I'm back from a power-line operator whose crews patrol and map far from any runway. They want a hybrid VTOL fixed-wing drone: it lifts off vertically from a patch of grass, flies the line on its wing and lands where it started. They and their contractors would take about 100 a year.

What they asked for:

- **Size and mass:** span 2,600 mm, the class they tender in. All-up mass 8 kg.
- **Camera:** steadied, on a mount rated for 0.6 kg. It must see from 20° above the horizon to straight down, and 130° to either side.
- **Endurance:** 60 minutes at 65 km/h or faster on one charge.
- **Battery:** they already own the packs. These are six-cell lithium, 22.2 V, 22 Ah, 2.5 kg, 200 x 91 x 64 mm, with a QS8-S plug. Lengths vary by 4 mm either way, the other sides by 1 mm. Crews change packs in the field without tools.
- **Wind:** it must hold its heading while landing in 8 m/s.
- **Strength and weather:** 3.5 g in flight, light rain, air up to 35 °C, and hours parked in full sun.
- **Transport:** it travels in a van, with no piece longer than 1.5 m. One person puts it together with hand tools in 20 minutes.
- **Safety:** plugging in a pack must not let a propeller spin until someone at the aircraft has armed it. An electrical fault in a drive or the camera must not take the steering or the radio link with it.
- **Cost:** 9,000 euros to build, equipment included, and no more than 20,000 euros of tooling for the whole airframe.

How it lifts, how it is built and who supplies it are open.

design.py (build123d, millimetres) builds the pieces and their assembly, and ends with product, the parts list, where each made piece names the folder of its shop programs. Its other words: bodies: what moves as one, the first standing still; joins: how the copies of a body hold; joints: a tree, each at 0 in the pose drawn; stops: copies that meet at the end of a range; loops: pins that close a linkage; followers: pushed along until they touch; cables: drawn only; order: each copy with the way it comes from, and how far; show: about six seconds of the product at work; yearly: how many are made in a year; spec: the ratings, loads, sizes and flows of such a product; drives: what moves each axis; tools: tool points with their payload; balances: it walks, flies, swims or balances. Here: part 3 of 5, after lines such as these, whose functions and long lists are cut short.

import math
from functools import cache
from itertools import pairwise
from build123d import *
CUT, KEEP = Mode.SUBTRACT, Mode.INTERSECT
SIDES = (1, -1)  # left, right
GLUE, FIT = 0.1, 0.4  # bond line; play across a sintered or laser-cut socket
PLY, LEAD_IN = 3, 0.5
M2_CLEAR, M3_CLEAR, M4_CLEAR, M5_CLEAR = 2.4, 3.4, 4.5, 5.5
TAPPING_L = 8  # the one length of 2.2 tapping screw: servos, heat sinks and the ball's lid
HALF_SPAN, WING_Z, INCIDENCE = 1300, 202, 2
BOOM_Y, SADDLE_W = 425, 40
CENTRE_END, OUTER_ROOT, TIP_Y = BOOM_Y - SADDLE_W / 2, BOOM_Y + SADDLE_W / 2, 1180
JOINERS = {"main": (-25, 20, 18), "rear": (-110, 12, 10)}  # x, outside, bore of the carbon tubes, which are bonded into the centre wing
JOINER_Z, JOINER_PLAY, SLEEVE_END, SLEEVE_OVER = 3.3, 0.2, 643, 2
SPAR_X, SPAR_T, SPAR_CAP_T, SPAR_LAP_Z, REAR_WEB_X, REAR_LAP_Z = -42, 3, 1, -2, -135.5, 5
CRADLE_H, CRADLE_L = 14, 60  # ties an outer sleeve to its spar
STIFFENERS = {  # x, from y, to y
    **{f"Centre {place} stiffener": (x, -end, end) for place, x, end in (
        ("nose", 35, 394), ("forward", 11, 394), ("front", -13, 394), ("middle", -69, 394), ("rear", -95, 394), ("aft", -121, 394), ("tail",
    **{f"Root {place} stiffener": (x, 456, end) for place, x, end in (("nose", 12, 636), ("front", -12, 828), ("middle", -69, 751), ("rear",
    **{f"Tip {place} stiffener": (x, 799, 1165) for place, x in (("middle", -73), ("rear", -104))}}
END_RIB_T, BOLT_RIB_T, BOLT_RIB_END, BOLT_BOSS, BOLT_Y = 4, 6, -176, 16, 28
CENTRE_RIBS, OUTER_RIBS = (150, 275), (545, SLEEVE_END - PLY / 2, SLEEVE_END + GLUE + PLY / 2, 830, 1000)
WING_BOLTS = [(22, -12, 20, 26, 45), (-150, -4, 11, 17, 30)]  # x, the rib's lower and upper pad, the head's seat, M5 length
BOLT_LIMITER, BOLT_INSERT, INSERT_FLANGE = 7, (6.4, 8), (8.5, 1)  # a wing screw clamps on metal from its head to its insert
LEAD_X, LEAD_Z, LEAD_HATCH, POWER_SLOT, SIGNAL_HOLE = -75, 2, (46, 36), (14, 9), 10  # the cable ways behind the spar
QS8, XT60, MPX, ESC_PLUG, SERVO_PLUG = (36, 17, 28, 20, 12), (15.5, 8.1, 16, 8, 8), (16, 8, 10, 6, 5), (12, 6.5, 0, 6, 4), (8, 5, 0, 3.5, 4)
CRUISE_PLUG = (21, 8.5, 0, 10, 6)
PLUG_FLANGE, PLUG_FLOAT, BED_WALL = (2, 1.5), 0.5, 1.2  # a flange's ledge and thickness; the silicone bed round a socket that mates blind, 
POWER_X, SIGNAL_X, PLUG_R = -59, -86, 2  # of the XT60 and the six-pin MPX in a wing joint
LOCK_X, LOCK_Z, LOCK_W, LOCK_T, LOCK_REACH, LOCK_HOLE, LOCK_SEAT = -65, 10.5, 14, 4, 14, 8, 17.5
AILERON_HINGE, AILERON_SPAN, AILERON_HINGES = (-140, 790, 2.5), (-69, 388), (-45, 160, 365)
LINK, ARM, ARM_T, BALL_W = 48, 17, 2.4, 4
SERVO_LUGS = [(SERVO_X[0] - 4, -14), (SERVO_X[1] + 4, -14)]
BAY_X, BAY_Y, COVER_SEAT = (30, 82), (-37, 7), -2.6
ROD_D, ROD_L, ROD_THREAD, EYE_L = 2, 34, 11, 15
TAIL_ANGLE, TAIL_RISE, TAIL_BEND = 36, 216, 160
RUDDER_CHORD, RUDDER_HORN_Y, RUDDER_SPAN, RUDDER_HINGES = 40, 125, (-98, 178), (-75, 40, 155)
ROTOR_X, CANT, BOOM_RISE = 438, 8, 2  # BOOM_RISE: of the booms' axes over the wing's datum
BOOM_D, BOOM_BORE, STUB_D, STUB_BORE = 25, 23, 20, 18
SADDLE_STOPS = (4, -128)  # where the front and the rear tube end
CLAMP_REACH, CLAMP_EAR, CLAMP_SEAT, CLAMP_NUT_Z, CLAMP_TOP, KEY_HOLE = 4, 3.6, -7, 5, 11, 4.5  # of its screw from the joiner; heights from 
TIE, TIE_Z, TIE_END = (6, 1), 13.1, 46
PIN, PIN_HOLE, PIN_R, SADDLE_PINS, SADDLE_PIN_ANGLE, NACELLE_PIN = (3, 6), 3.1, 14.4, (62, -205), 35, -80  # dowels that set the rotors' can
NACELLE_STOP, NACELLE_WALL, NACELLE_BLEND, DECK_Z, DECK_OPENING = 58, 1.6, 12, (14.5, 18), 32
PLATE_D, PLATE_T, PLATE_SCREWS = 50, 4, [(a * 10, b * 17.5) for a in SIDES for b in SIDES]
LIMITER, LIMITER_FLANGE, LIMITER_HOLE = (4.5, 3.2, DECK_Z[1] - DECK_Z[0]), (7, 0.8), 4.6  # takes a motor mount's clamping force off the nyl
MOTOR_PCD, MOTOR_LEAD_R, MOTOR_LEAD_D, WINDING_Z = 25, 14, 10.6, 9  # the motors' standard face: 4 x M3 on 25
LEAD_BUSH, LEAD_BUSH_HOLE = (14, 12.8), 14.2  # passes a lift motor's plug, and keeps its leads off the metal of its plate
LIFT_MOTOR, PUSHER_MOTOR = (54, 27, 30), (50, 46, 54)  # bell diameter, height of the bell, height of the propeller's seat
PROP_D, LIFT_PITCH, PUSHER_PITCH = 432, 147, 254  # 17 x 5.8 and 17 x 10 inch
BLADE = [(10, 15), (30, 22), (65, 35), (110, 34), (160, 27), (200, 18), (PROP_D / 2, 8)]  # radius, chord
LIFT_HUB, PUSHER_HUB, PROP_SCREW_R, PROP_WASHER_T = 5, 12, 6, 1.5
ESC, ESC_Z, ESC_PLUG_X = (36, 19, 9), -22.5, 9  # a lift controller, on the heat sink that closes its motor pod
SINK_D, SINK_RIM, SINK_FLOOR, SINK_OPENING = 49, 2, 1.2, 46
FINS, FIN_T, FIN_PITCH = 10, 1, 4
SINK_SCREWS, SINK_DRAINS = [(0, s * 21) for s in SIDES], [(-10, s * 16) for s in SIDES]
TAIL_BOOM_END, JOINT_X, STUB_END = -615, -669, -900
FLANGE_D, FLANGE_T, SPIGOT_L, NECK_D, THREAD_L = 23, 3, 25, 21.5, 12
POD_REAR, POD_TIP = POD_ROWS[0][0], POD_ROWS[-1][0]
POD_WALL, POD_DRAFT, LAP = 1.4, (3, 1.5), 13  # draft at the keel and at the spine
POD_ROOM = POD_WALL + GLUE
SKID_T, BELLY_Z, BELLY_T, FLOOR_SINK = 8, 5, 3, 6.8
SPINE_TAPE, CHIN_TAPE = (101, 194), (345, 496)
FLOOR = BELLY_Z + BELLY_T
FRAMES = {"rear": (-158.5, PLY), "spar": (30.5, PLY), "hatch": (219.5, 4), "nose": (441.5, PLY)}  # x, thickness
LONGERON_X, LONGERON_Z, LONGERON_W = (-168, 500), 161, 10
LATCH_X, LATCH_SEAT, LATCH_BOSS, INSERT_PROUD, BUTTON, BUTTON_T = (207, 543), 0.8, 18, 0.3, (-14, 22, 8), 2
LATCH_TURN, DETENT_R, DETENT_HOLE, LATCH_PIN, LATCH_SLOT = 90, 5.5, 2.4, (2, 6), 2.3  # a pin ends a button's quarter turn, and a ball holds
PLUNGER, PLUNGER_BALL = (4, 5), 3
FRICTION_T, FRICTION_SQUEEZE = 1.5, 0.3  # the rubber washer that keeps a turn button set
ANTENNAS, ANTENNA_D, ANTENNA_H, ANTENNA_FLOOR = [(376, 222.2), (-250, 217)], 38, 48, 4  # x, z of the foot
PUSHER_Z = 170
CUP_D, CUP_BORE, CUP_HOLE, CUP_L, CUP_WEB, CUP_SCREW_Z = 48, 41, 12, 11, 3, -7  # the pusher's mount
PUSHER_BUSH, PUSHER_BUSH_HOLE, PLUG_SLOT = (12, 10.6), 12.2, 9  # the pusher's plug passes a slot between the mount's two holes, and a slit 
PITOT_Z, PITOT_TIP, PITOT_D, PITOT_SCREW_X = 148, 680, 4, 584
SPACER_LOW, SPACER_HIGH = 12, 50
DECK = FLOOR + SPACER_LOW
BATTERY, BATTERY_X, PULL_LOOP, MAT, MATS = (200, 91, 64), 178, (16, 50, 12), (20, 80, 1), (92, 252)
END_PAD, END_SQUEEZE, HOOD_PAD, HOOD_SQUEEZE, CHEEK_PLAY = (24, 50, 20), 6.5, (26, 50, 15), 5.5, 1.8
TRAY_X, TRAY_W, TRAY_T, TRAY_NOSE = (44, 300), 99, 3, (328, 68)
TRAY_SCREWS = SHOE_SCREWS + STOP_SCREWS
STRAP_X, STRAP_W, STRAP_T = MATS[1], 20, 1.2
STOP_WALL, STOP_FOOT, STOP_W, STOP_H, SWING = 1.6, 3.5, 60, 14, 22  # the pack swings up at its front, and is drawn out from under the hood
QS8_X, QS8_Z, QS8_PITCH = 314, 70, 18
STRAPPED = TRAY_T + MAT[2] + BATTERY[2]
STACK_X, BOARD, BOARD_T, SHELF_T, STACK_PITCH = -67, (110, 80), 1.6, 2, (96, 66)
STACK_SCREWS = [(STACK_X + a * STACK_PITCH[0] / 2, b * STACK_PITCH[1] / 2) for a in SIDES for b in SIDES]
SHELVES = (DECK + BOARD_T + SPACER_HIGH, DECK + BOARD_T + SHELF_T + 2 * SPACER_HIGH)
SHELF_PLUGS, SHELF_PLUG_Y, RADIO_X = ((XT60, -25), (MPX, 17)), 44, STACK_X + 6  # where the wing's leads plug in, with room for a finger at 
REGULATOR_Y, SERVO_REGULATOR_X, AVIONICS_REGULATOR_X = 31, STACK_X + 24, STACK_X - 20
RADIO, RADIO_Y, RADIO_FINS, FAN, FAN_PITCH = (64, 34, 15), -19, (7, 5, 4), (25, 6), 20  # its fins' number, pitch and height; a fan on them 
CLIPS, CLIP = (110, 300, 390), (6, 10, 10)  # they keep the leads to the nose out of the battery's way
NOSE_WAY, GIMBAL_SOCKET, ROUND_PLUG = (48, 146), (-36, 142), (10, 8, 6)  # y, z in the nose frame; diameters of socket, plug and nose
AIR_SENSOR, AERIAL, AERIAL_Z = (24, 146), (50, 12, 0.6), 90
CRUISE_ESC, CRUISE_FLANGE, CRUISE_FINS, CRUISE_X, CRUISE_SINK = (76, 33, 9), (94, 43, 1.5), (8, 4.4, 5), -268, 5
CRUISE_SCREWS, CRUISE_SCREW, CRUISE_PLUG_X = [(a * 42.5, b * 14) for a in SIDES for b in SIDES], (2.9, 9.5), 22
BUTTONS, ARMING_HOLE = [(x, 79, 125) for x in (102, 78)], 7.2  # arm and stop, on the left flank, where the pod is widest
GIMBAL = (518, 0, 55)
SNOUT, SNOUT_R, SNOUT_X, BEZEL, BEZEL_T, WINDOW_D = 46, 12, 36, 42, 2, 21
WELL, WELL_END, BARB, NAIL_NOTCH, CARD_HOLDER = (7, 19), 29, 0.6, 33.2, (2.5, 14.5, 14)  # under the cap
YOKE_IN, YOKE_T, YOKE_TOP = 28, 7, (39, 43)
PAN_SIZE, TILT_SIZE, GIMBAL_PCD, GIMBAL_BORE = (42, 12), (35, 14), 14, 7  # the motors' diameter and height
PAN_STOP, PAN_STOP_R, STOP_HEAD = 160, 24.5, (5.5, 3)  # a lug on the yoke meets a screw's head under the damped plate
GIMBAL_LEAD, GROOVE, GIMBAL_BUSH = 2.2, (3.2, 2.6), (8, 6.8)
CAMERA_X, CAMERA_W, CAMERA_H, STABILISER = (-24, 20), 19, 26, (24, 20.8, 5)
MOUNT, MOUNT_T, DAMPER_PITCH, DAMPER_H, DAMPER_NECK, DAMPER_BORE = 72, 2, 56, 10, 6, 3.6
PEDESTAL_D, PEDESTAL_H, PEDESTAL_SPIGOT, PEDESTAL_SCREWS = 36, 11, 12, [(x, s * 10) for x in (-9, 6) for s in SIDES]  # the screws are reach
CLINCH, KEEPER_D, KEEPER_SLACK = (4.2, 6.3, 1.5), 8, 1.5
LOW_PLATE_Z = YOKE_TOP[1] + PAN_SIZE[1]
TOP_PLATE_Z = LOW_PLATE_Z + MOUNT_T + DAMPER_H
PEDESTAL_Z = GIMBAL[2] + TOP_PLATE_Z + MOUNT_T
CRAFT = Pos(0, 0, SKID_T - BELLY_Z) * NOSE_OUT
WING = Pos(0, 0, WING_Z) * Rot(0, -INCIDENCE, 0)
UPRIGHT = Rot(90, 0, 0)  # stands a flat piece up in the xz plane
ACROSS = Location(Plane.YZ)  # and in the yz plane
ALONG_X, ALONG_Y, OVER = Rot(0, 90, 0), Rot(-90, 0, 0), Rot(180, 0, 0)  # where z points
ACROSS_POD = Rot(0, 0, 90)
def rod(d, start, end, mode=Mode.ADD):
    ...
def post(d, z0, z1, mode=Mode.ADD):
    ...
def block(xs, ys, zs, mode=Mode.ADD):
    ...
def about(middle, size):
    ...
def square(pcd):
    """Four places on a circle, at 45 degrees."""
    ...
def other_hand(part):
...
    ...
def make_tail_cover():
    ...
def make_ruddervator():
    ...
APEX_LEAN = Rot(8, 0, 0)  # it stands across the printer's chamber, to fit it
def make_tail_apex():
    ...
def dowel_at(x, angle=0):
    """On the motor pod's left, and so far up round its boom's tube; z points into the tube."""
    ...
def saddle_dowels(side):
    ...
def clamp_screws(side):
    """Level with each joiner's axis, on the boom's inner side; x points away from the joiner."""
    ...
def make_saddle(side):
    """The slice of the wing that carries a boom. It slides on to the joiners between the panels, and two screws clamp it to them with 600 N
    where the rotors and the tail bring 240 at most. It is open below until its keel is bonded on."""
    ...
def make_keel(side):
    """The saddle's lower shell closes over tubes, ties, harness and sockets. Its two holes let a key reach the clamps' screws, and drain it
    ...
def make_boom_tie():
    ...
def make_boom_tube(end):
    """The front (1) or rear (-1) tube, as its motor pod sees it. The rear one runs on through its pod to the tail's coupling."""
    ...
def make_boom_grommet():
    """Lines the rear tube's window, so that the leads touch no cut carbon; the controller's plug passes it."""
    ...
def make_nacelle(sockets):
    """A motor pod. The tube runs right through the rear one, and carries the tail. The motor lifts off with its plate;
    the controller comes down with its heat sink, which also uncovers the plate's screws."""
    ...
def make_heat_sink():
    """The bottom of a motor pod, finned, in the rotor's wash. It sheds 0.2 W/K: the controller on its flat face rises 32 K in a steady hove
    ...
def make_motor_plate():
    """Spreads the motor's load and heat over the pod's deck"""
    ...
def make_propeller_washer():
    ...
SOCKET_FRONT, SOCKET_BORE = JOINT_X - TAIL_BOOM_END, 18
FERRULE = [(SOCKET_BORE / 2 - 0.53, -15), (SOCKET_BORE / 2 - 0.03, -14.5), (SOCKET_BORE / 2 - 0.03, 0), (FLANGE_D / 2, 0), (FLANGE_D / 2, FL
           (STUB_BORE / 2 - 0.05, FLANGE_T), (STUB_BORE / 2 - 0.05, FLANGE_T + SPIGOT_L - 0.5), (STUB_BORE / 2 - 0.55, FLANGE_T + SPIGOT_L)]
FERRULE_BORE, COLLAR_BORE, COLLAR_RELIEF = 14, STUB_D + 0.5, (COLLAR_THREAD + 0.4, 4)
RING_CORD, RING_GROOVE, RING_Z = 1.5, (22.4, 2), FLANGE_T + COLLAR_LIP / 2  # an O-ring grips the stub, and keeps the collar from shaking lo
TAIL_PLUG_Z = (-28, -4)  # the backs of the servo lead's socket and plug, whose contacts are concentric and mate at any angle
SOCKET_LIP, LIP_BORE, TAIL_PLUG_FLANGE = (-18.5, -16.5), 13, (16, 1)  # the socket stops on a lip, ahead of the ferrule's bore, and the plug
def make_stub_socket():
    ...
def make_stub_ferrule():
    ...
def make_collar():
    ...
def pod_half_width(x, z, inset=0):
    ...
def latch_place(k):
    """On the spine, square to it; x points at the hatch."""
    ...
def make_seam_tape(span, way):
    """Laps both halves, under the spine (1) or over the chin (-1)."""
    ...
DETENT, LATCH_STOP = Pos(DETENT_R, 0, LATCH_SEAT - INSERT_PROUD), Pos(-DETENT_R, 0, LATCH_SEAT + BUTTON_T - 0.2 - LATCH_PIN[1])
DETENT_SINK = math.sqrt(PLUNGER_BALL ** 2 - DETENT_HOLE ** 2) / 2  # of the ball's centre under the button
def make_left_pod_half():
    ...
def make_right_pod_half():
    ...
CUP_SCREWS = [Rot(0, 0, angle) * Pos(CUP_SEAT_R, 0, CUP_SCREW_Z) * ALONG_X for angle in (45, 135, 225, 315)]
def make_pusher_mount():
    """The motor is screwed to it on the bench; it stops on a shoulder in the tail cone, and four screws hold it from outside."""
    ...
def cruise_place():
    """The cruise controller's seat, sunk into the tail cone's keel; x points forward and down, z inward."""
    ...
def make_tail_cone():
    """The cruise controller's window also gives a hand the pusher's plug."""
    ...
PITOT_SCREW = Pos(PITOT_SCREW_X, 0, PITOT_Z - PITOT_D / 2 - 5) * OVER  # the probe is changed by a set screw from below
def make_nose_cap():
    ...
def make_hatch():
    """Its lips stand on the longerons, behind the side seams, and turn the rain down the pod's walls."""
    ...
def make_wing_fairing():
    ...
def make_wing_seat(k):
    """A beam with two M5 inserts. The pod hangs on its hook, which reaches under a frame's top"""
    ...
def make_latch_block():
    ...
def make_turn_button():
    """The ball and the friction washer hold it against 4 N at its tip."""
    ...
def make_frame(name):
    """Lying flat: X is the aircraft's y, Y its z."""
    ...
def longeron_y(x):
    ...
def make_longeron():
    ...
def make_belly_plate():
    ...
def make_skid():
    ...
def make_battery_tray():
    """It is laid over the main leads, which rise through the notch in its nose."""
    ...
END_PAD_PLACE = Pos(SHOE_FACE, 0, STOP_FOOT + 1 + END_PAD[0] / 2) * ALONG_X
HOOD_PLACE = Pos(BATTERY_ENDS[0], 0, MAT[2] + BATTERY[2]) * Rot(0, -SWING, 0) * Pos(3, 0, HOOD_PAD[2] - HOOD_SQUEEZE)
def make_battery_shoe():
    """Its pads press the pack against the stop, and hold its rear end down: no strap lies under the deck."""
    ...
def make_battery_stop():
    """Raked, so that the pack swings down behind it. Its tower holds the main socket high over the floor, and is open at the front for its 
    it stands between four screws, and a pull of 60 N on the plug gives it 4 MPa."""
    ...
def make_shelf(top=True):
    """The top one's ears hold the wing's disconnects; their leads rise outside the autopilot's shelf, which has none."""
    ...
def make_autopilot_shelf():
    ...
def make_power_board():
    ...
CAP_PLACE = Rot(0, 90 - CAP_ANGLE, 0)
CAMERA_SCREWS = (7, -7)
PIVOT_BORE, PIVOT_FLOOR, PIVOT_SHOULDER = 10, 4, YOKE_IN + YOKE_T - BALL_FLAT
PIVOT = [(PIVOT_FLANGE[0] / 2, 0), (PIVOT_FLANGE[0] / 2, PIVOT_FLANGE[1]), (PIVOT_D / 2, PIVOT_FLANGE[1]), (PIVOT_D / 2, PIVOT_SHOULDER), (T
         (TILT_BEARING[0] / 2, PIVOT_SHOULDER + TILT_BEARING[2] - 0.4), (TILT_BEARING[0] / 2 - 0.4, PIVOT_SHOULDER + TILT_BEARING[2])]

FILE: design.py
@cache
def make_tilt_pivot():
    with BuildPart() as pivot:
        with BuildSketch(Plane.XZ):
            Polygon((0, 0), *PIVOT, (0, PIVOT[-1][1]), align=None)
        revolve(axis=Axis.Z)
        post(PIVOT_BORE, PIVOT_FLOOR, 20, CUT)
    return pivot.part


@cache
def make_mount_plate(way, *holes):
    with BuildPart() as plate:
        with BuildSketch():
            RectangleRounded(MOUNT, MOUNT, 8)
            with PolarLocations(MOUNT / 2 + 12, 4):
                Circle(20, mode=CUT)
            with GridLocations(37, 37, 2, 2):
                Circle(5, mode=CUT)
            with GridLocations(DAMPER_PITCH, DAMPER_PITCH, 2, 2):
                Circle(DAMPER_NECK / 2, mode=CUT)
            for at, d in holes:
                with Locations(at):
                    Circle(d / 2, mode=CUT)
            Circle(way / 2, mode=CUT)
        extrude(amount=MOUNT_T)
    return plate.part


def make_top_plate():
    return make_mount_plate(PEDESTAL_SPIGOT, *((at, CLINCH[0]) for at in PEDESTAL_SCREWS))


def make_damped_plate():
    return make_mount_plate(GIMBAL_BUSH[0] + 2 * GLUE, ((PAN_STOP_R, 0), 3.2), *((at, M2_CLEAR) for at in square(GIMBAL_PCD)))


# ---------------------------------------------------------------- bought parts

@cache
def screw(d, length, head_d, head_h, crown=0.3):
    with BuildPart() as part:
        post(head_d, 0, head_h)
        chamfer(part.edges().sort_by(Axis.Z)[-1], crown)
        post(d, -length, 0)
        with BuildSketch(Plane.XY.offset(head_h)):
            RegularPolygon(d / 3, 6, major_radius=False)
        extrude(amount=-head_h * 0.55, mode=CUT)
    return part.part


def button_screw(d, length):
    return screw(d, length, 1.9 * d, 0.55 * d, 0.4 * d)


@cache
def set_screw(length):
    with BuildPart() as part:
        post(3, -length, 0)
        with BuildSketch():
            RegularPolygon(0.75, 6, major_radius=False)
        extrude(amount=-2, mode=CUT)
    return part.part


def pan_screw(length, d=2):
    return screw(d, length, d + 2, 0.8 * d, 0.7)


@cache
def make_floor_screw():
    with BuildPart() as part:
        Cone(1.5, 3.36, 1.86, align=(Align.CENTER, Align.CENTER, Align.MAX))
        post(3, -8, -1)
    return part.part


@cache
def hexagon(flats, height, bore, stud=0):
    with BuildPart() as part:
        with BuildSketch():
            RegularPolygon(flats / 2, 6, major_radius=False)
        extrude(amount=height)
        post(bore, height - 9 if stud else 0, height, CUT)
        if stud:
            post(bore, -stud, 0)
    return part.part


@cache
def ring(d, bore, z0, z1):
    with BuildPart() as part:
        post(d, z0, z1)
        post(bore, z0, z1, CUT)
    return part.part


@cache
def unit(length, width, height, radius=2, edge=0.5):
    with BuildPart() as part:
        with BuildSketch():
            RectangleRounded(length, width, radius)
        extrude(amount=height)
        if edge:
            chamfer(part.edges().group_by(Axis.Z)[-1], min(radius * edge, 1.5))
    return part.part


@cache
def make_motor_base(size):
    d, bell, _ = size
    with BuildPart() as base:
        post(d - 3, 0, 5.5)
        post(17, 0, bell - 4)
        post(13, 0, bell, CUT)
        rod(MOTOR_LEAD_D, (0, MOTOR_LEAD_R, 0), (0, MOTOR_LEAD_R, 6), CUT)
        with Locations(*square(MOTOR_PCD)):
            post(3, 0, 6, CUT)  # M3
    return base.part


@cache
def make_motor_winding(size):
    d, bell, _ = size
    with BuildPart() as winding:
        with BuildSketch(Plane.XY.offset(WINDING_Z)):
            Circle(13)
            Circle(8.5, mode=CUT)
            with PolarLocations(d / 2 - 5.2, 12):
                Rectangle(1.6, 9)
            with PolarLocations(12, 12):
                Rectangle(d / 2 - 17.5, 5.6, align=(Align.MIN, Align.CENTER))
        extrude(amount=bell - 15)
    return winding.part


@cache
def make_motor_bearing():
    with BuildPart() as bearing:
        add(ring(13, 6, 0, 5))
        for z in (0, 4.6):
            add(ring(11.4, 7.8, z, z + 0.4), mode=CUT)
    return bearing.part


@cache
def make_motor_bell(size):
    d, bell, seat = size
    with BuildPart() as rotor:
        post(d, 6, bell)
        chamfer(rotor.edges().sort_by(Axis.Z)[-1], 1.5)
        post(d - 3.6, 6, bell - 3, CUT)
        with PolarLocations(d / 2 - 9, 6):
            post(11, bell - 4, bell, CUT)
        with PolarLocations(d / 2 - 2.6, 14):  # magnets
            block((-1, 1.2), (-3.8, 3.8), (9, bell - 6))
        post(20, bell - 3, seat)
        post(5.98, 0.2, bell)
        post(8, 0.2, 0.9)
        post(7.6, bell - 3.9, bell)
        if size == LIFT_MOTOR:
            post(4, seat, seat + LIFT_HUB + 1)
            with Locations((PROP_SCREW_R, 0), (-PROP_SCREW_R, 0)):
                post(3, bell - 3, seat, CUT)  # M3
        else:
            post(8, seat, seat + PUSHER_HUB + 13)  # M8
    return rotor.part


@cache
def make_propeller(pitch, hub, hand=1):
    def section(r, chord):
        angle = min(math.degrees(math.atan2(pitch, 2 * math.pi * r)), math.degrees(math.asin(min((hub / 2 + r / 7 - 2.2) / (chord * 0.6), 0.7))))
        foil = foil_wire(chord * 0.45, -chord * 0.55, (0.07 + 1.4 / r, 0.03, 0.15))
        return Pos(r, 0, hub / 2) * Rot(0, 0, 90) * Rot(0, -angle, 0) * foil

    with BuildPart() as propeller:
        post(26, 0, hub)
        with PolarLocations(0, 2):
            add(Solid.make_loft([section(*row) for row in BLADE]))
        post(8.05 if hub == PUSHER_HUB else 4.05, -5, 20, CUT)
        if hub == LIFT_HUB:
            with Locations((PROP_SCREW_R, 0), (-PROP_SCREW_R, 0)):
                post(3.2, -5, 20, CUT)
        if hand < 0:
            mirror(about=Plane.XZ, mode=Mode.REPLACE)
    return propeller.part


@cache
def make_plug(size, flanged=False):
    """The live half of a connector: its contacts are sunk in its nose, which points down from the mating face. Its flange bears behind a rib or shelf."""
    width, thickness, _, length, nose = size
    with BuildPart() as plug:
        block(about(0, width - 3), about(0, thickness - 1.96), (-nose, 0))
        chamfer(plug.edges().group_by(Axis.Z)[0], 0.8)
        add(unit(width, thickness, length, PLUG_R))
        if flanged:
            ledge, flange = PLUG_FLANGE
            block(about(0, width + 2 * ledge), about(0, thickness + 2 * ledge), (END_RIB_T + GLUE, END_RIB_T + GLUE + flange))
    return plug.part


def plug_way(size):
    width, thickness, *_, nose = size
    block(about(0, width - 3), about(0, thickness - 2), (-nose, 0), CUT)


@cache
def make_socket(size):
    with BuildPart() as socket:
        with BuildSketch():
            RectangleRounded(*size[:2], PLUG_R)
        extrude(amount=-size[2])
        plug_way(size)
    return socket.part


ESC_PLUGS = [Pos(ESC_PLUG_X, s * ESC[1] / 2, 4) * Rot(-90 * s, 0, 0) for s in SIDES]  # to the motor; supply and signal


@cache
def make_lift_controller():
    with BuildPart() as controller:
        add(unit(*ESC))
        with Locations(*ESC_PLUGS):
            plug_way(ESC_PLUG)
    return controller.part


CRUISE_PLUGS = [Pos(s * CRUISE_PLUG_X, 0, CRUISE_ESC[2]) * ACROSS_POD for s in SIDES]  # supply and signal; to the pusher


def fins(length, count, pitch, zs):
    for k in range(count):
        block(about(0, length), about((k - (count - 1) / 2) * pitch, FIN_T), zs)


@cache
def make_cruise_controller():
    """Its heat sink is its flange, whose inner face is z = 0."""
    length, width, thickness = CRUISE_FLANGE
    with BuildPart() as controller:
        add(unit(*CRUISE_ESC))
        add(Pos(0, 0, -thickness) * unit(length, width, thickness, 4, 0))
        fins(CRUISE_ESC[0], *CRUISE_FINS[:2], (-thickness - CRUISE_FINS[2], -thickness))
        with Locations(*CRUISE_SCREWS):
            post(M3_CLEAR, -thickness, 0, CUT)
        with Locations(*CRUISE_PLUGS):
            plug_way(CRUISE_PLUG)
    return controller.part


FAN_SCREWS = [(s * FAN_PITCH / 2, s * FAN_PITCH / 2) for s in SIDES]


@cache
def make_radio():
    length, width, height = RADIO
    root = height - RADIO_FINS[2]
    with BuildPart() as radio:
        add(unit(length, width, root, 2, 0))
        fins(length - 4, *RADIO_FINS[:2], (root, height))
        with Locations(*FAN_SCREWS):
            post(4.5, root, height)
            post(2, height - 6, height, CUT)  # M2
    return radio.part


@cache
def make_fan():
    """Frame, hub and blades as one"""
    side, height = FAN
    with BuildPart() as fan:
        add(unit(side, side, height, 2, 0))
        post(side - 2, 0, height, CUT)
        post(10, 0.5, height - 0.5)
        with PolarLocations(0, 7):
            add(Pos(side / 3, 0, height / 2) * Rot(35, 0, 0) * Solid.make_box(8, 5, 0.6, Plane((-4.2, -2.5, -0.3))))
        with Locations(*FAN_SCREWS):
            post(M2_CLEAR, 0, height, CUT)
    return fan.part


@cache
def make_wing_insert():
    with BuildPart() as insert:
        post(BOLT_INSERT[0] + 0.04, -BOLT_INSERT[1], 0)
        post(INSERT_FLANGE[0], -INSERT_FLANGE[1], 0)
        post(5, -BOLT_INSERT[1], 0, CUT)  # M5
    return insert.part


@cache
def make_limiter():
    d, bore, length = LIMITER
    with BuildPart() as limiter:
        post(LIMITER_FLANGE[0], 0, LIMITER_FLANGE[1])
        post(d, -length, 0)
        post(bore, -length, LIMITER_FLANGE[1], CUT)
    return limiter.part


@cache
def dowel(d, length):
    with BuildPart() as pin:
        post(d, 0, length)
        chamfer(pin.edges().filter_by(GeomType.CIRCLE), d / 10)
    return pin.part


@cache
def make_o_ring():
    with BuildPart() as o_ring:
        Torus((STUB_D + RING_CORD) / 2, RING_CORD / 2)
    return o_ring.part

@cache
def make_tail_plug():
    end, (flange, thickness) = FERRULE[0][1], TAIL_PLUG_FLANGE
    with BuildPart() as plug:
        post(8, end - 8, end)
        chamfer(plug.edges().sort_by(Axis.Z)[0], LEAD_IN)
        post(flange, end - thickness, end)
        post(FERRULE_BORE - GLUE, end, TAIL_PLUG_Z[1])
    return plug.part


@cache
def make_tail_socket():
    with BuildPart() as socket:
        post(SOCKET_BORE - GLUE, TAIL_PLUG_Z[0], SOCKET_LIP[0])
        post(LIP_BORE - 2 * GLUE, SOCKET_LIP[0], SOCKET_LIP[1] + 2 * GLUE)
        post(8.1, FERRULE[0][1] - 8.5, 0, CUT)
    return socket.part


@cache
def make_antenna():
    with BuildPart() as antenna:
        post(ANTENNA_D, 0, ANTENNA_H)
        fillet(antenna.edges().sort_by(Axis.Z)[-1], 6)
        post(10, -ANTENNA_FLOOR - 7, 0)  # M10 x 1
    return antenna.part


@cache
def make_pitot():
    with BuildPart() as pitot:
        post(PITOT_D, POD_TIP - 20, PITOT_TIP)
        chamfer(pitot.edges().sort_by(Axis.Z)[-1], 1)
        post(1.4, POD_TIP - 20, PITOT_TIP, CUT)
    return pitot.part


@cache
def make_strap():
    with BuildPart() as strap:
        with BuildSketch(Plane.YZ):
            RectangleRounded(BATTERY[1] + 2 * STRAP_T, STRAPPED + 2 * STRAP_T, STRAP_T)
            Rectangle(BATTERY[1], STRAPPED, mode=CUT)
        extrude(amount=STRAP_W / 2, both=True)
    return strap.part


@cache
def make_panel_button():
    with BuildPart() as button:
        post(9.5, -14, -POD_WALL)
        post(7, -POD_WALL, 3)  # M7 x 0.75
        post(4, 3, 6)
        block(about(0, 6), about(0, 0.6), (-19, -14))
    return button.part


@cache
def make_gimbal_motor(size, rotor):
    """The stator's face is z = 0, the rotor's the far one; both have four M2 holes."""
    d, height = size
    with BuildPart() as part:
        if rotor:
            post(d, 5.3, height)
            post(GIMBAL_BORE + 3.06, 5, height - 1.5, CUT)
        else:
            post(d, 0, 5)
            post(GIMBAL_BORE + 3, 5, height - 1.6)
        post(GIMBAL_BORE, 0, height, CUT)
        with Locations(*square(GIMBAL_PCD)):
            post(2, 0, height, CUT)
    return part.part


@cache
def make_camera():
    with BuildPart() as camera:
        block(CAMERA_X, about(0, CAMERA_W), about(0, CAMERA_H))
        rod(CAMERA_W - 1, (0, 0, 0), (SNOUT_X - BEZEL_T - 1, 0, 0))
        for z in CAMERA_SCREWS:
            rod(2, (CAMERA_X[0], 0, z), (CAMERA_X[0] + 5, 0, z), CUT)  # M2
    return camera.part


DAMPER_TIP = DAMPER_H / 2 + MOUNT_T + 2


@cache
def make_damper():
    with BuildPart() as damper:
        with BuildSketch(Plane.XZ):
            with BuildLine():
                half, neck, bore = DAMPER_H / 2, DAMPER_NECK / 2, DAMPER_BORE / 2
                ThreePointArc((5, -half), (7, 0), (5, half))
                for s in SIDES:
                    Polyline((5, s * half), (neck, s * half), (neck, s * (half + MOUNT_T)), (4.2, s * (half + MOUNT_T)), (2.6, s * DAMPER_TIP), (bore, s * DAMPER_TIP), (bore, 0))
            make_face()
        revolve(axis=Axis.Z)
    return damper.part


@cache
def make_keeper_pin():
    """It runs through a damper. Its head and its washer are wider than the plates' holes, and catch the gimbal if the barbs let go."""
    with BuildPart() as pin:
        post(KEEPER_D, DAMPER_TIP, DAMPER_TIP + 0.8)
        post(DAMPER_BORE + 0.06, DAMPER_H / 2, DAMPER_TIP)
        post(2.4, -DAMPER_TIP - KEEPER_SLACK - 2, DAMPER_TIP)
    return pin.part


@cache
def make_clinch_nut():
    with BuildPart() as nut:
        post(CLINCH[1], 0, CLINCH[2])
        post(CLINCH[0], -0.9, 0)
        post(3, -0.9, CLINCH[2], CUT)
    return nut.part


@cache
def make_round_plug():
    _, d, nose = ROUND_PLUG
    with BuildPart() as plug:
        post(nose + 0.04, -6, 0)
        chamfer(plug.edges().sort_by(Axis.Z)[0], LEAD_IN)
        post(d, 0, 12)
    return plug.part


@cache
def make_round_socket():
    d, _, nose = ROUND_PLUG
    with BuildPart() as socket:
        post(d, -12, 0)
        post(nose, -6, 0, CUT)
    return socket.part


@cache
def make_plunger_body():
    with BuildPart() as body:
        post(PLUNGER[0], -PLUNGER[1], 0)
        post(PLUNGER_BALL + 0.04, 0.5 - PLUNGER[1], 0, CUT)
    return body.part


@cache
def make_plunger_ball():
    with BuildPart() as ball:
        Sphere(PLUNGER_BALL / 2)
    return ball.part


@cache
def make_battery():
    """A loop of webbing at its front is its handle."""
    reach, width, height = PULL_LOOP
    with BuildPart() as battery:
        with BuildSketch(Plane.XY.offset(BATTERY[2] - 2 * height)):
            with Locations((BATTERY[0] / 2, 0)):
                RectangleRounded(2 * reach, width, 10)
                RectangleRounded(2 * (reach - STRAP_T), width - 2 * STRAP_T, 10 - STRAP_T, mode=CUT)
        extrude(amount=height)
        add(unit(*BATTERY, 4))
    return battery.part


@cache
def make_clip():
    length, width, height = CLIP
    with BuildPart() as lead_clip:
        block(about(0, length), about(0, width), (-height, 0))
        block(about(0, length), about(0, width - 2), (1 - height, -1), CUT)
    return lead_clip.part


# ---------------------------------------------------------------- places

BOOMS = [Pos(0, s * BOOM_Y, WING_Z + BOOM_RISE) for s in SIDES]
ROTORS = {"front left": (1, 1, 13), "front right": (1, -1, 5), "rear left": (-1, 1, 30), "rear right": (-1, -1, 90)}  # end, side, angle of the blades
NACELLES = [Pos(end * ROTOR_X, s * BOOM_Y, WING_Z + BOOM_RISE) * Rot(-s * CANT, 0, 0) * Rot(0, 0, 90 - 90 * end) for end, s, _ in ROTORS.values()]
MOTORS = [place * Pos(0, 0, DECK_Z[1] + PLATE_T) for place in NACELLES]
BELLS = [place * Rot(0, 0, angle) for place, (*_, angle) in zip(MOTORS, ROTORS.values())]
PROPELLERS = [place * Pos(0, 0, LIFT_MOTOR[2]) for place in BELLS]
PUSHER = Pos(POD_REAR, 0, PUSHER_Z) * Rot(0, -90, 0) * Rot(0, 0, 90)
PUSHER_BELL = PUSHER * Rot(0, 0, -8)
PUSHER_PROP = PUSHER_BELL * Pos(0, 0, PUSHER_MOTOR[2])
COUPLINGS = [boom * Pos(JOINT_X, 0, 0) * Rot(0, -90, 0) for boom in BOOMS]
PANELS = [boom * Rot(-s * TAIL_ANGLE, 0, 0) for boom, s in zip(BOOMS, SIDES)]
SURFACES = {  # the hinge line at the horn, and the way along it in which the links lie
    "left aileron": (WING * Pos(AILERON_HINGE), 1), "right aileron": (WING * Pos(AILERON_HINGE[0], -AILERON_HINGE[1], AILERON_HINGE[2]), -1),
    "left ruddervator": (PANELS[0] * rudder_place(-1), -1), "right ruddervator": (PANELS[1] * rudder_place(), 1)}
SETS = list(SURFACES.values())
SERVOS = [place * Rot(90 - 90 * hand, 0, 0) for place, hand in SETS]
HINGES = [place * Pos(0, hand * y, 0) for (place, hand), ys in zip(SETS, (AILERON_HINGES,) * 2 + (RUDDER_HINGES,) * 2) for y in ys]
PINS = [place * Pos(x, 0, -ARM) * Rot(-90 * hand, 0, 0) for place, hand in SETS for x in (0, LINK)]  # at the horn, at the servo
BALL_AT = ARM_T / 2 + BALL_W / 2
JOINTS = [WING * Pos(0, s * y, 0) * Rot(0, 0, 90 - 90 * s * inward) for y, inward in ((CENTRE_END, -1), (OUTER_ROOT, 1)) for s in SIDES]  # y points into the wing panel
BALL = Pos(GIMBAL)
BATTERY_PLUG = Pos(QS8_X, 0, QS8_Z) * ACROSS_POD
GIMBAL_PLUG = Pos(FRAMES["nose"][0] + 5, *GIMBAL_SOCKET) * ALONG_X
DAMPERS = [BALL * Pos(a * DAMPER_PITCH / 2, b * DAMPER_PITCH / 2, TOP_PLATE_Z - DAMPER_H / 2) for a in SIDES for b in SIDES]
CARD_PLACE = BALL * CAP_PLACE * Pos((CARD_HOLDER[0] - WELL[0]) / 2 + GLUE, 0, WELL_END + 5 - CARD_HOLDER[2])
PAN_MOTOR, TILT_MOTOR = BALL * Pos(0, 0, LOW_PLATE_Z) * OVER, BALL * Pos(0, YOKE_IN, 0) * UPRIGHT
TUBES = {"front": (SADDLE_STOPS[0], ROTOR_X - NACELLE_STOP), "rear": (TAIL_BOOM_END, SADDLE_STOPS[1]), "stub": (STUB_END, JOINT_X - FLANGE_T)}  # x from, x to
CONTROLLERS = [place * Pos(0, 0, ESC_Z) for place in NACELLES]
LIMITERS = [*(place * Pos(*at, DECK_Z[0]) * OVER for place in NACELLES for at in PLATE_SCREWS), *(PUSHER * place for place in CUP_SCREWS)]
DOWELS = [*(boom * place for boom, s in zip(BOOMS, SIDES) for place in saddle_dowels(s)), *(place * dowel_at(NACELLE_PIN) for place in NACELLES)]
CRADLES = (SPAR_ROOT + CRADLE_L / 2, SLEEVE_END - PLY - GLUE - CRADLE_L / 2)
CLAMPS = [boom * place for boom, s in zip(BOOMS, SIDES) for place in clamp_screws(s)]
JOINER_L, CRUISE, ON_TRAY, RADIO_PLACE = 2 * SLEEVE_END - 1, cruise_place(), Pos(0, 0, DECK + TRAY_T), Pos(RADIO_X, RADIO_Y, SHELVES[1] + SHELF_T)


def at_joint(k, x, z):
    return Pos(WING.x_axis.direction * x) * JOINTS[k] * Pos(0, 0, z)


def plug_at_joint(k, x, back=0):
    return at_joint(k, x, LEAD_Z) * Pos(0, -back, 0) * ALONG_Y


def on_shelf(kind):
    """The wing's disconnects: their live halves stand in the top shelf."""
    return [Pos(STACK_X + SHELF_PLUGS[kind][1], s * SHELF_PLUG_Y, SHELVES[1] + END_RIB_T) * OVER for s in SIDES]


def clip_at(x, s):
    return Pos(x, s * (longeron_y(x) - CLIP[1] / 2 - 1), LONGERON_Z)


def on_flank(s):
    """Against the pod's wall, where the plastic lets the radio through."""
    low, high = (Vector(0, s * pod_half_width(0, z, POD_ROOM), z) for z in about(AERIAL_Z, AERIAL[0]))
    return Location(Plane((low + high) / 2, x_dir=high - low, z_dir=(high - low).cross(Vector(-s, 0, 0))))


def ribs_at(y):
    return [WING * Pos(0, s * y, 0) * UPRIGHT for s in SIDES]


def webs_at(x):
    return [WING * Location(Plane((x, 0, 0), x_dir=(0, s, 0), z_dir=(s, 0, 0))) for s in SIDES]


def stiffeners(name):
    x, start, _ = STIFFENERS[name]
    return [CRAFT * place * make_stiffener(name) for place in webs_at(x)[:1 if start < 0 else 2]]


def bolt_limiters(k, low):
    """Round the front (0) or rear (1) screws, from the rib's lower (1) or upper (2) pad to the next face up."""
    x, start, end = WING_BOLTS[k][0], *WING_BOLTS[k][low:low + 2]
    return [CRAFT * WING * Pos(x, s * BOLT_Y, start) * ring(BOLT_LIMITER, M5_CLEAR, 0, end - start) for s in SIDES]


def along_joiner(name, y):
    return WING * Pos(JOINERS[name][0], y, JOINER_Z) * ALONG_Y


def on_frame(name, face, y, z):
    """On a frame's front (1) or rear (-1) face; x points across."""
    x, thickness = FRAMES[name]
    return Location(Plane((x + face * thickness / 2, y, z), x_dir=(0, 1, 0), z_dir=(face, 0, 0)))


if __name__ == "__main__":
    assembly = Compound(children=[
        CRAFT * make_left_pod_half(),  # Left pod half-1
        CRAFT * make_right_pod_half(),  # Right pod half-1
        CRAFT * make_tail_cone(),  # Tail cone-1
        CRAFT * make_nose_cap(),  # Nose cap-1
        CRAFT * make_hatch(),  # Hatch-1
        CRAFT * make_wing_fairing(),  # Wing fairing-1
        CRAFT * Pos(FRAMES["rear"][0], 0, 0) * ACROSS * make_frame("rear"),  # Rear frame-1
        CRAFT * Pos(FRAMES["spar"][0], 0, 0) * ACROSS * make_frame("spar"),  # Spar frame-1
        CRAFT * Pos(FRAMES["hatch"][0], 0, 0) * ACROSS * make_frame("hatch"),  # Hatch frame-1
        CRAFT * Pos(FRAMES["nose"][0], 0, 0) * ACROSS * make_frame("nose"),  # Nose frame-1
        *[CRAFT * Pos(0, 0, LONGERON_Z + PLY / 2) * Rot(90 - 90 * s, 0, 0) * make_longeron() for s in SIDES],  # Longeron
        CRAFT * make_seam_tape(SPINE_TAPE, 1),  # Spine tape-1
        CRAFT * make_seam_tape(CHIN_TAPE, -1),  # Chin tape-1
        *[CRAFT * clip_at(x, s) * make_clip() for s in SIDES for x in CLIPS],  # Lead clip
        CRAFT * make_wing_seat(0),  # Front wing seat-1
        CRAFT * make_wing_seat(1),  # Rear wing seat-1
        *[CRAFT * WING * Pos(x, s * BOLT_Y, pad) * make_wing_insert() for x, pad, *_ in WING_BOLTS for s in SIDES],  # Wing insert
        *bolt_limiters(0, 1),  # Front rib limiter
        *bolt_limiters(1, 1),  # Rear rib limiter
        *(bolt_limiters(0, 2) + bolt_limiters(1, 2)),  # Fairing limiter
        *[CRAFT * WING * Pos(WING_BOLTS[0][0], s * BOLT_Y, WING_BOLTS[0][3]) * button_screw(5, WING_BOLTS[0][4]) for s in SIDES],  # Front wing screw
        *[CRAFT * WING * Pos(WING_BOLTS[1][0], s * BOLT_Y, WING_BOLTS[1][3]) * button_screw(5, WING_BOLTS[1][4]) for s in SIDES],  # Rear wing screw
        CRAFT * make_latch_block(),  # Latch block-1
        *[CRAFT * latch_place(k) * Pos(0, 0, LATCH_SEAT) * ring(4, 3, -4, 0) for k in (0, 1)],  # Latch insert
        *[CRAFT * latch_place(k) * LATCH_STOP * dowel(*LATCH_PIN) for k in (0, 1)],  # Latch pin
        *[CRAFT * latch_place(k) * DETENT * make_plunger_body() for k in (0, 1)],  # Plunger body
        *[CRAFT * latch_place(k) * Pos(DETENT_R, 0, LATCH_SEAT - DETENT_SINK) * make_plunger_ball() for k in (0, 1)],  # Plunger ball
        *[CRAFT * latch_place(k) * Pos(0, 0, LATCH_SEAT) * make_turn_button() for k in (0, 1)],  # Turn button
        *[CRAFT * latch_place(k) * Pos(0, 0, LATCH_SEAT + BUTTON_T) * ring(7, 3.1, 0, FRICTION_T) for k in (0, 1)],  # Friction washer
        *[CRAFT * latch_place(k) * Pos(0, 0, LATCH_SEAT + BUTTON_T + FRICTION_T - FRICTION_SQUEEZE) * button_screw(3, 8) for k in (0, 1)],  # Latch screw
        CRAFT * Pos(0, 0, BELLY_Z) * make_belly_plate(),  # Belly plate-1
        CRAFT * Pos(0, 0, BELLY_Z - SKID_T) * make_skid(),  # Skid-1
        *[CRAFT * Pos(x, 0, z) * make_antenna() for x, z in ANTENNAS],  # Antenna
        *[CRAFT * Pos(x, 0, z - ANTENNA_FLOOR - 5) * hexagon(16, 5, 10) for x, z in ANTENNAS],  # Antenna nut
        CRAFT * Pos(0, 0, PITOT_Z) * ALONG_X * make_pitot(),  # Pitot tube-1
        CRAFT * PITOT_SCREW * ring(4, 3, -4, 0),  # Pitot insert-1
        CRAFT * PITOT_SCREW * set_screw(5),  # Pitot screw-1

        *[CRAFT * Pos(*at, BELLY_Z) * OVER * make_floor_screw() for at in TRAY_SCREWS + STACK_SCREWS],  # Floor screw
        *[CRAFT * Pos(*at, FLOOR) * hexagon(5.5, SPACER_LOW, 3) for at in TRAY_SCREWS + STACK_SCREWS],  # Short spacer
        *[CRAFT * Pos(*at, z - SPACER_HIGH) * hexagon(5.5, SPACER_HIGH, 3, 6) for z in SHELVES for at in STACK_SCREWS],  # Long spacer
        *[CRAFT * Pos(*at, DECK + TRAY_T + STOP_FOOT) * button_screw(3, 12) for at in TRAY_SCREWS],  # Tray screw
        *[CRAFT * Pos(*at, SHELVES[1] + SHELF_T) * button_screw(3, 8) for at in STACK_SCREWS],  # Shelf screw
        CRAFT * Pos(0, 0, DECK) * make_battery_tray(),  # Battery tray-1
        CRAFT * ON_TRAY * make_battery_shoe(),  # Battery shoe-1
        CRAFT * ON_TRAY * END_PAD_PLACE * unit(*END_PAD, 1, 0),  # End pad-1
        CRAFT * ON_TRAY * HOOD_PLACE * OVER * unit(*HOOD_PAD, 1, 0),  # Hood pad-1
        CRAFT * ON_TRAY * make_battery_stop(),  # Battery stop-1
        *[CRAFT * Pos(x, 0, DECK + TRAY_T) * unit(*MAT, 0.5) for x in MATS],  # Battery mat
        CRAFT * Pos(BATTERY_X, 0, DECK + TRAY_T + MAT[2]) * make_battery(),  # Battery-1
        CRAFT * Pos(STRAP_X, 0, DECK + STRAPPED / 2) * make_strap(),  # Battery strap-1
        CRAFT * BATTERY_PLUG * make_socket(QS8),  # Battery socket-1
        CRAFT * BATTERY_PLUG * make_plug(QS8),  # Battery plug-1
        CRAFT * Pos(STACK_X, 0, DECK) * make_power_board(),  # Power board-1
        CRAFT * Pos(STACK_X, 0, SHELVES[0]) * make_autopilot_shelf(),  # Autopilot shelf-1
        CRAFT * Pos(STACK_X, 0, SHELVES[1]) * make_shelf(),  # Shelf-1
        CRAFT * Pos(STACK_X, 0, SHELVES[0] + SHELF_T) * unit(76, 42, 3),  # Autopilot pad-1
        CRAFT * Pos(STACK_X, 0, SHELVES[0] + SHELF_T + 3) * unit(82, 44, 22, 4),  # Autopilot-1
        *[CRAFT * Pos(SERVO_REGULATOR_X, s * REGULATOR_Y, SHELVES[0] + SHELF_T) * unit(30, 15, 10) for s in SIDES],  # Servo regulator
        CRAFT * Pos(AVIONICS_REGULATOR_X, -REGULATOR_Y, SHELVES[0] + SHELF_T) * unit(44, 15, 10),  # Avionics regulator-1
        CRAFT * RADIO_PLACE * make_radio(),  # Radio-1
        CRAFT * RADIO_PLACE * Pos(0, 0, RADIO[2]) * make_fan(),  # Radio fan-1
        *[CRAFT * RADIO_PLACE * Pos(*at, RADIO[2] + FAN[1]) * pan_screw(10) for at in FAN_SCREWS],  # Fan screw
        CRAFT * Pos(RADIO_X, -RADIO_Y, SHELVES[1] + SHELF_T) * unit(54, 34, 12),  # Satellite receiver-1
        *[CRAFT * on_flank(s) * unit(*AERIAL, 0.5) for s in SIDES],  # Radio aerial
        CRAFT * CRUISE * make_cruise_controller(),  # Cruise controller-1
        CRAFT * CRUISE * CRUISE_PLUGS[0] * make_plug(CRUISE_PLUG),  # Cruise plug-1
        CRAFT * CRUISE * CRUISE_PLUGS[1] * make_plug(CRUISE_PLUG),  # Pusher plug-1
        *[CRAFT * CRUISE * Pos(*at, -CRUISE_FLANGE[2]) * OVER * screw(*CRUISE_SCREW, 5.5, 2.4, 0.9) for at in CRUISE_SCREWS],  # Cruise screw
        CRAFT * Pos(BUTTONS[0]) * ALONG_Y * make_panel_button(),  # Arming button-1
        CRAFT * Pos(BUTTONS[1]) * ALONG_Y * make_panel_button(),  # Stop button-1
        *[CRAFT * Pos(at) * ALONG_Y * hexagon(10, 2, 7) for at in BUTTONS],  # Arming nut
        CRAFT * on_frame("nose", 1, *AIR_SENSOR) * unit(24, 18, 9),  # Airspeed sensor-1

        CRAFT * PUSHER * make_motor_base(PUSHER_MOTOR),  # Pusher motor base-1
        CRAFT * PUSHER * make_motor_winding(PUSHER_MOTOR),  # Pusher motor winding-1
        *[CRAFT * PUSHER * Pos(0, 0, z) * make_motor_bearing() for z in (1, PUSHER_MOTOR[1] - 9)],  # Pusher motor bearing
        CRAFT * PUSHER_BELL * make_motor_bell(PUSHER_MOTOR),  # Pusher motor bell-1
        CRAFT * PUSHER * make_pusher_mount(),  # Pusher mount-1
        CRAFT * PUSHER * Pos(0, MOTOR_LEAD_R, 0) * ring(*PUSHER_BUSH, -PLATE_T, 0),  # Pusher bush-1
        *[CRAFT * PUSHER * Pos(*at, -CUP_WEB) * OVER * screw(3, 8, 5.5, 3) for at in square(MOTOR_PCD)],  # Pusher screw
        *[CRAFT * place * Pos(0, 0, LIMITER_FLANGE[1]) * button_screw(3, 8) for place in LIMITERS[16:]],  # Mount screw
        CRAFT * PUSHER_PROP * Pos(0, 0, PUSHER_HUB) * OVER * make_propeller(PUSHER_PITCH, PUSHER_HUB, -1),  # Pusher propeller-1
        CRAFT * PUSHER_PROP * Pos(0, 0, PUSHER_HUB) * ring(16, 8.4, 0, 1.6),  # Pusher washer-1
        CRAFT * PUSHER_PROP * Pos(0, 0, PUSHER_HUB + 1.6) * hexagon(13, 9.2, 8),  # Pusher nut-1

        CRAFT * WING * make_centre_skin(1),  # Upper centre skin-1
        CRAFT * WING * make_centre_skin(-1),  # Lower centre skin-1
        *[CRAFT * WING * Pos(0, s * BOLT_Y, 0) * make_bolt_rib() for s in SIDES],  # Bolt rib
        *[CRAFT * place * make_rib(CENTRE_RIBS[0]) for place in ribs_at(CENTRE_RIBS[0])],  # Inner centre rib
        *[CRAFT * place * make_rib(CENTRE_RIBS[1]) for place in ribs_at(CENTRE_RIBS[1])],  # Outer centre rib
        *[CRAFT * place * make_end_rib(CENTRE_END - END_RIB_T / 2) for place in ribs_at(CENTRE_END - END_RIB_T / 2)],  # End rib
        CRAFT * webs_at(SPAR_X)[0] * make_centre_spar(),  # Centre spar-1
        CRAFT * webs_at(REAR_WEB_X)[0] * make_centre_rear_web(),  # Centre rear web-1
        *stiffeners("Centre nose stiffener"),  # Centre nose stiffener
        *stiffeners("Centre forward stiffener"),  # Centre forward stiffener
        *stiffeners("Centre front stiffener"),  # Centre front stiffener
        *stiffeners("Centre middle stiffener"),  # Centre middle stiffener
        *stiffeners("Centre rear stiffener"),  # Centre rear stiffener
        *stiffeners("Centre aft stiffener"),  # Centre aft stiffener
        *stiffeners("Centre tail stiffener"),  # Centre tail stiffener
        *stiffeners("Centre edge stiffener"),  # Centre edge stiffener
        *stiffeners("Centre corner stiffener"),  # Centre corner stiffener
        CRAFT * WING * make_nose_tape((END_RIB_T + 1 - CENTRE_END, 0, CENTRE_END - END_RIB_T - 1)),  # Centre nose tape-1
        CRAFT * along_joiner("main", 0) * tube(*JOINERS["main"][1:], JOINER_L),  # Main joiner-1
        CRAFT * along_joiner("rear", 0) * tube(*JOINERS["rear"][1:], JOINER_L),  # Rear joiner-1
        *[CRAFT * at_joint(k, LOCK_X, LOCK_Z) * make_lock_tongue() for k in range(4)],  # Lock tongue
        *[CRAFT * at_joint(k, LOCK_X, LOCK_SEAT) * Pos(0, -LOCK_HOLE, 0) * button_screw(4, 8) for k in range(4)],  # Lock screw
        *[CRAFT * place * make_plug(XT60, True) for place in (*(plug_at_joint(k, POWER_X) for k in range(2)), *on_shelf(0))],  # Power plug
        *[CRAFT * place * make_socket(XT60) for place in (*(plug_at_joint(k, POWER_X, 2 * GLUE) for k in range(2)), *on_shelf(0))],  # Power socket
        *[CRAFT * place * make_plug(MPX, True) for place in (*(plug_at_joint(k, SIGNAL_X) for k in range(4)), *on_shelf(1))],  # Signal plug
        *[CRAFT * place * make_socket(MPX) for place in (*(plug_at_joint(k, SIGNAL_X, 2 * GLUE) for k in range(4)), *on_shelf(1))],  # Signal socket
        CRAFT * WING * make_outer_skin(1),  # Left upper skin-1
        CRAFT * WING * make_outer_skin(-1),  # Left lower skin-1
        CRAFT * WING * other_hand(make_outer_skin(1)),  # Right upper skin-1
        CRAFT * WING * other_hand(make_outer_skin(-1)),  # Right lower skin-1
        *[CRAFT * place * make_end_rib(OUTER_ROOT + END_RIB_T / 2) for place in ribs_at(OUTER_ROOT + END_RIB_T / 2)],  # Root rib
        *[CRAFT * place * make_rib(OUTER_RIBS[0]) for place in ribs_at(OUTER_RIBS[0])],  # Sleeve rib
        *[CRAFT * place * make_rib(OUTER_RIBS[1]) for place in ribs_at(OUTER_RIBS[1])],  # Sleeve end rib
        *[CRAFT * place * make_rib(OUTER_RIBS[2]) for place in ribs_at(OUTER_RIBS[2])],  # Stop rib
        *[CRAFT * place * make_rib(OUTER_RIBS[3]) for place in ribs_at(OUTER_RIBS[3])],  # Servo rib
        *[CRAFT * place * make_rib(OUTER_RIBS[4]) for place in ribs_at(OUTER_RIBS[4])],  # Tip rib
        *[CRAFT * place * make_outer_spar() for place in webs_at(SPAR_X)],  # Outer spar
        *[CRAFT * place * make_spar_cap(1) for place in webs_at(SPAR_X)],  # Upper spar cap
        *[CRAFT * place * make_spar_cap(-1) for place in webs_at(SPAR_X)],  # Lower spar cap
        *[CRAFT * place * make_outer_rear_web() for place in webs_at(REAR_WEB_X)],  # Outer rear web
        *stiffeners("Root nose stiffener"),  # Root nose stiffener
        *stiffeners("Root front stiffener"),  # Root front stiffener
        *stiffeners("Root middle stiffener"),  # Root middle stiffener
        *stiffeners("Root rear stiffener"),  # Root rear stiffener
        *stiffeners("Root aft stiffener"),  # Root aft stiffener
        *stiffeners("Root tail stiffener"),  # Root tail stiffener
        *stiffeners("Tip middle stiffener"),  # Tip middle stiffener
        *stiffeners("Tip rear stiffener"),  # Tip rear stiffener
        *[CRAFT * place * make_notch_rib() for place in ribs_at(AILERON_NOTCH[1] - PLY / 2 - GLUE)],  # Notch rib
        CRAFT * WING * make_nose_tape((SPAR_ROOT + 1, SPAR_END)),  # Left nose tape-1
        CRAFT * WING * other_hand(make_nose_tape((SPAR_ROOT + 1, SPAR_END))),  # Right nose tape-1
        *[CRAFT * along_joiner("main", s * y) * make_sleeve_cradle() for s in SIDES for y in CRADLES],  # Sleeve cradle
        *[CRAFT * place * Pos(RIB_STOP - AILERON_HINGE[0], 0, 0) * ACROSS * make_hinge_block() for place in HINGES[:6]],  # Hinge block
        *[CRAFT * along_joiner("main", s * (OUTER_ROOT + SLEEVE_END) / 2) * make_sleeve("main") for s in SIDES],  # Main outer sleeve
        *[CRAFT * along_joiner("rear", s * (OUTER_ROOT + SLEEVE_END) / 2) * make_sleeve("rear") for s in SIDES],  # Rear outer sleeve
        CRAFT * WING * make_wing_tip(),  # Left wing tip-1

        CRAFT * WING * other_hand(make_wing_tip()),  # Right wing tip-1
        CRAFT * SETS[0][0] * make_servo_frame(),  # Left servo frame-1
        CRAFT * SETS[1][0] * other_hand(make_servo_frame()),  # Right servo frame-1
        CRAFT * SETS[0][0] * make_wing_cover(),  # Left wing cover-1
        CRAFT * SETS[1][0] * other_hand(make_wing_cover()),  # Right wing cover-1
        CRAFT * SETS[0][0] * make_aileron(),  # Left aileron-1
        CRAFT * SETS[1][0] * other_hand(make_aileron()),  # Right aileron-1
        *[CRAFT * place * make_horn() for place, _ in SETS[:2]],  # Aileron horn

        CRAFT * PANELS[0] * other_hand(make_tail_panel()),  # Left tail panel-1
        CRAFT * PANELS[1] * make_tail_panel(),  # Right tail panel-1
        CRAFT * PANELS[1] * APEX_LEAN.inverse() * make_tail_apex(),  # Tail apex-1
        CRAFT * SETS[2][0] * other_hand(make_tail_cover()),  # Left tail cover-1
        CRAFT * SETS[3][0] * make_tail_cover(),  # Right tail cover-1
        CRAFT * SETS[2][0] * other_hand(make_ruddervator()),  # Left ruddervator-1
        CRAFT * SETS[3][0] * make_ruddervator(),  # Right ruddervator-1
        *[CRAFT * place * make_hinge_fork() for place in HINGES],  # Hinge fork
        *[CRAFT * place * make_hinge_tongue() for place in HINGES],  # Hinge tongue
        *[CRAFT * place * make_servo() for place in SERVOS],  # Servo
        *[CRAFT * place * SERVO_SOCKET * make_plug(SERVO_PLUG) for place in SERVOS],  # Servo plug
        *[CRAFT * place * Pos(LINK, 0, 0) * Rot(0, 0, 90 - 90 * hand) * make_servo_arm() for place, hand in SETS],  # Servo arm
        *[CRAFT * place * Pos(x, hand * y, COVER_SEAT) * OVER * pan_screw(TAPPING_L, 2.2) for place, hand in SETS for x, y in SERVO_LUGS],  # Servo screw
        *[CRAFT * pin * Pos(0, 0, BALL_AT) * make_link_ball() for pin in PINS],  # Link ball
        *[CRAFT * pin * Pos(0, 0, BALL_AT) * Rot(0, 0, 180 * k) * make_link_eye() for k, pin in enumerate(PINS)],  # Link eye
        *[CRAFT * pin * Pos((LINK - ROD_L) / 2, 0, BALL_AT) * make_pushrod() for pin in PINS[::2]],  # Pushrod
        *[CRAFT * pin * Pos(0, 0, BALL_AT) * Rot(0, 0, 180 * k) * Pos(EYE_L, 0, 0) * ALONG_X * hexagon(4, 1.6, 2) for k, pin in enumerate(PINS)],  # Rod nut
        *[CRAFT * pin * Pos(0, 0, ARM_T / 2 + BALL_W) * pan_screw(10) for pin in PINS],  # Link screw
        *[CRAFT * pin * Pos(0, 0, -ARM_T / 2) * OVER * hexagon(4, 2.2, 2) for pin in PINS],  # Link nut

        CRAFT * BOOMS[0] * make_saddle(1),  # Left saddle-1
        CRAFT * BOOMS[1] * make_saddle(-1),  # Right saddle-1
        CRAFT * BOOMS[0] * make_keel(1),  # Left keel-1
        CRAFT * BOOMS[1] * make_keel(-1),  # Right keel-1
        *[CRAFT * place * Pos(0, 0, CLAMP_NUT_Z) * hexagon(5.5, 2.4, 3) for place in CLAMPS],  # Clamp nut
        *[CRAFT * place * Pos(0, 0, CLAMP_SEAT) * OVER * ring(7, 3.2, 0, 0.5) for place in CLAMPS],  # Clamp washer
        *[CRAFT * place * Pos(0, 0, CLAMP_SEAT - 0.5) * OVER * screw(3, 16, 5.5, 3) for place in CLAMPS],  # Clamp screw
        *[CRAFT * place * make_boom_tube(1) for place in NACELLES[:2]],  # Front boom tube
        *[CRAFT * place * make_boom_tube(-1) for place in NACELLES[2:]],  # Rear boom tube
        *[CRAFT * place * make_boom_grommet() for place in NACELLES[2:]],  # Boom grommet
        *[CRAFT * boom * Pos(0, 0, s * TIE_Z) * make_boom_tie() for boom in BOOMS for s in SIDES],  # Boom tie
        *[CRAFT * place * dowel(*PIN) for place in DOWELS],  # Boom dowel
        *[CRAFT * boom * Pos(sum(TUBES["stub"]) / 2, 0, 0) * ALONG_X * tube(STUB_D, STUB_BORE, TUBES["stub"][1] - TUBES["stub"][0]) for boom in BOOMS],  # Stub tube
        *[CRAFT * place * make_stub_socket() for place in COUPLINGS],  # Stub socket
        *[CRAFT * place * make_stub_ferrule() for place in COUPLINGS],  # Stub ferrule
        *[CRAFT * place * make_collar() for place in COUPLINGS],  # Collar
        *[CRAFT * place * Pos(0, 0, RING_Z) * make_o_ring() for place in COUPLINGS],  # Collar ring
        *[CRAFT * place * make_tail_socket() for place in COUPLINGS],  # Tail socket
        *[CRAFT * place * make_tail_plug() for place in COUPLINGS],  # Tail plug
        *[CRAFT * place * make_nacelle(1) for place in NACELLES[:2]],  # Front motor pod
        *[CRAFT * place * make_nacelle(2) for place in NACELLES[2:]],  # Rear motor pod
        *[CRAFT * place * make_lift_controller() for place in CONTROLLERS],  # Lift controller
        *[CRAFT * place * ESC_PLUGS[0] * make_plug(ESC_PLUG) for place in CONTROLLERS],  # Motor plug
        *[CRAFT * place * ESC_PLUGS[1] * make_plug(ESC_PLUG) for place in CONTROLLERS],  # Controller plug
        *[CRAFT * place * make_heat_sink() for place in CONTROLLERS],  # Heat sink
        *[CRAFT * place * Pos(*at, -SINK_FLOOR) * OVER * pan_screw(TAPPING_L, 2.2) for place in CONTROLLERS for at in SINK_SCREWS],  # Sink screw
        *[CRAFT * place * Pos(0, 0, DECK_Z[1]) * make_motor_plate() for place in NACELLES],  # Motor plate
        *[CRAFT * place * Pos(*at, DECK_Z[1]) * OVER * screw(3, 8, 5.5, 3) for place in NACELLES for at in square(MOTOR_PCD)],  # Motor screw
        *[CRAFT * place * make_limiter() for place in LIMITERS],  # Limiter
        *[CRAFT * place * Pos(0, 0, LIMITER_FLANGE[1]) * screw(3, 8, 5.5, 3) for place in LIMITERS[:16]],  # Plate screw
        *[CRAFT * place * Pos(0, MOTOR_LEAD_R, 0) * ring(*LEAD_BUSH, -PLATE_T, 0) for place in MOTORS],  # Lead bush
        *[CRAFT * place * make_motor_base(LIFT_MOTOR) for place in MOTORS],  # Lift motor base
        *[CRAFT * place * make_motor_winding(LIFT_MOTOR) for place in MOTORS],  # Lift motor winding
        *[CRAFT * place * Pos(0, 0, z) * make_motor_bearing() for place in MOTORS for z in (1, LIFT_MOTOR[1] - 9)],  # Lift motor bearing
        *[CRAFT * place * make_motor_bell(LIFT_MOTOR) for place in BELLS],  # Lift motor bell
        *[CRAFT * PROPELLERS[k] * make_propeller(LIFT_PITCH, LIFT_HUB, -1) for k in (0, 3)],  # Clockwise propeller
        *[CRAFT * PROPELLERS[k] * make_propeller(LIFT_PITCH, LIFT_HUB) for k in (1, 2)],  # Anticlockwise propeller
        *[CRAFT * place * Pos(0, 0, LIFT_HUB) * make_propeller_washer() for place in PROPELLERS],  # Propeller washer
        *[CRAFT * place * Pos(s * PROP_SCREW_R, 0, LIFT_HUB + PROP_WASHER_T) * button_screw(3, 12) for place in PROPELLERS for s in SIDES],  # Propeller screw

        CRAFT * GIMBAL_PLUG * make_round_socket(),  # Gimbal socket-1
        CRAFT * GIMBAL_PLUG * make_round_plug(),  # Gimbal plug-1
        *[CRAFT * BALL * Pos(*at, TOP_PLATE_Z) * OVER * make_clinch_nut() for at in PEDESTAL_SCREWS],  # Gimbal nut
        *[CRAFT * Pos(GIMBAL[0], 0, PEDESTAL_Z + PEDESTAL_H) * Pos(*at) * button_screw(3, 16) for at in PEDESTAL_SCREWS],  # Gimbal screw
        CRAFT * BALL * Pos(0, 0, TOP_PLATE_Z) * make_top_plate(),  # Gimbal top plate-1
        *[CRAFT * place * make_damper() for place in DAMPERS],  # Damper
        *[CRAFT * place * make_keeper_pin() for place in DAMPERS[::3]],  # Keeper pin
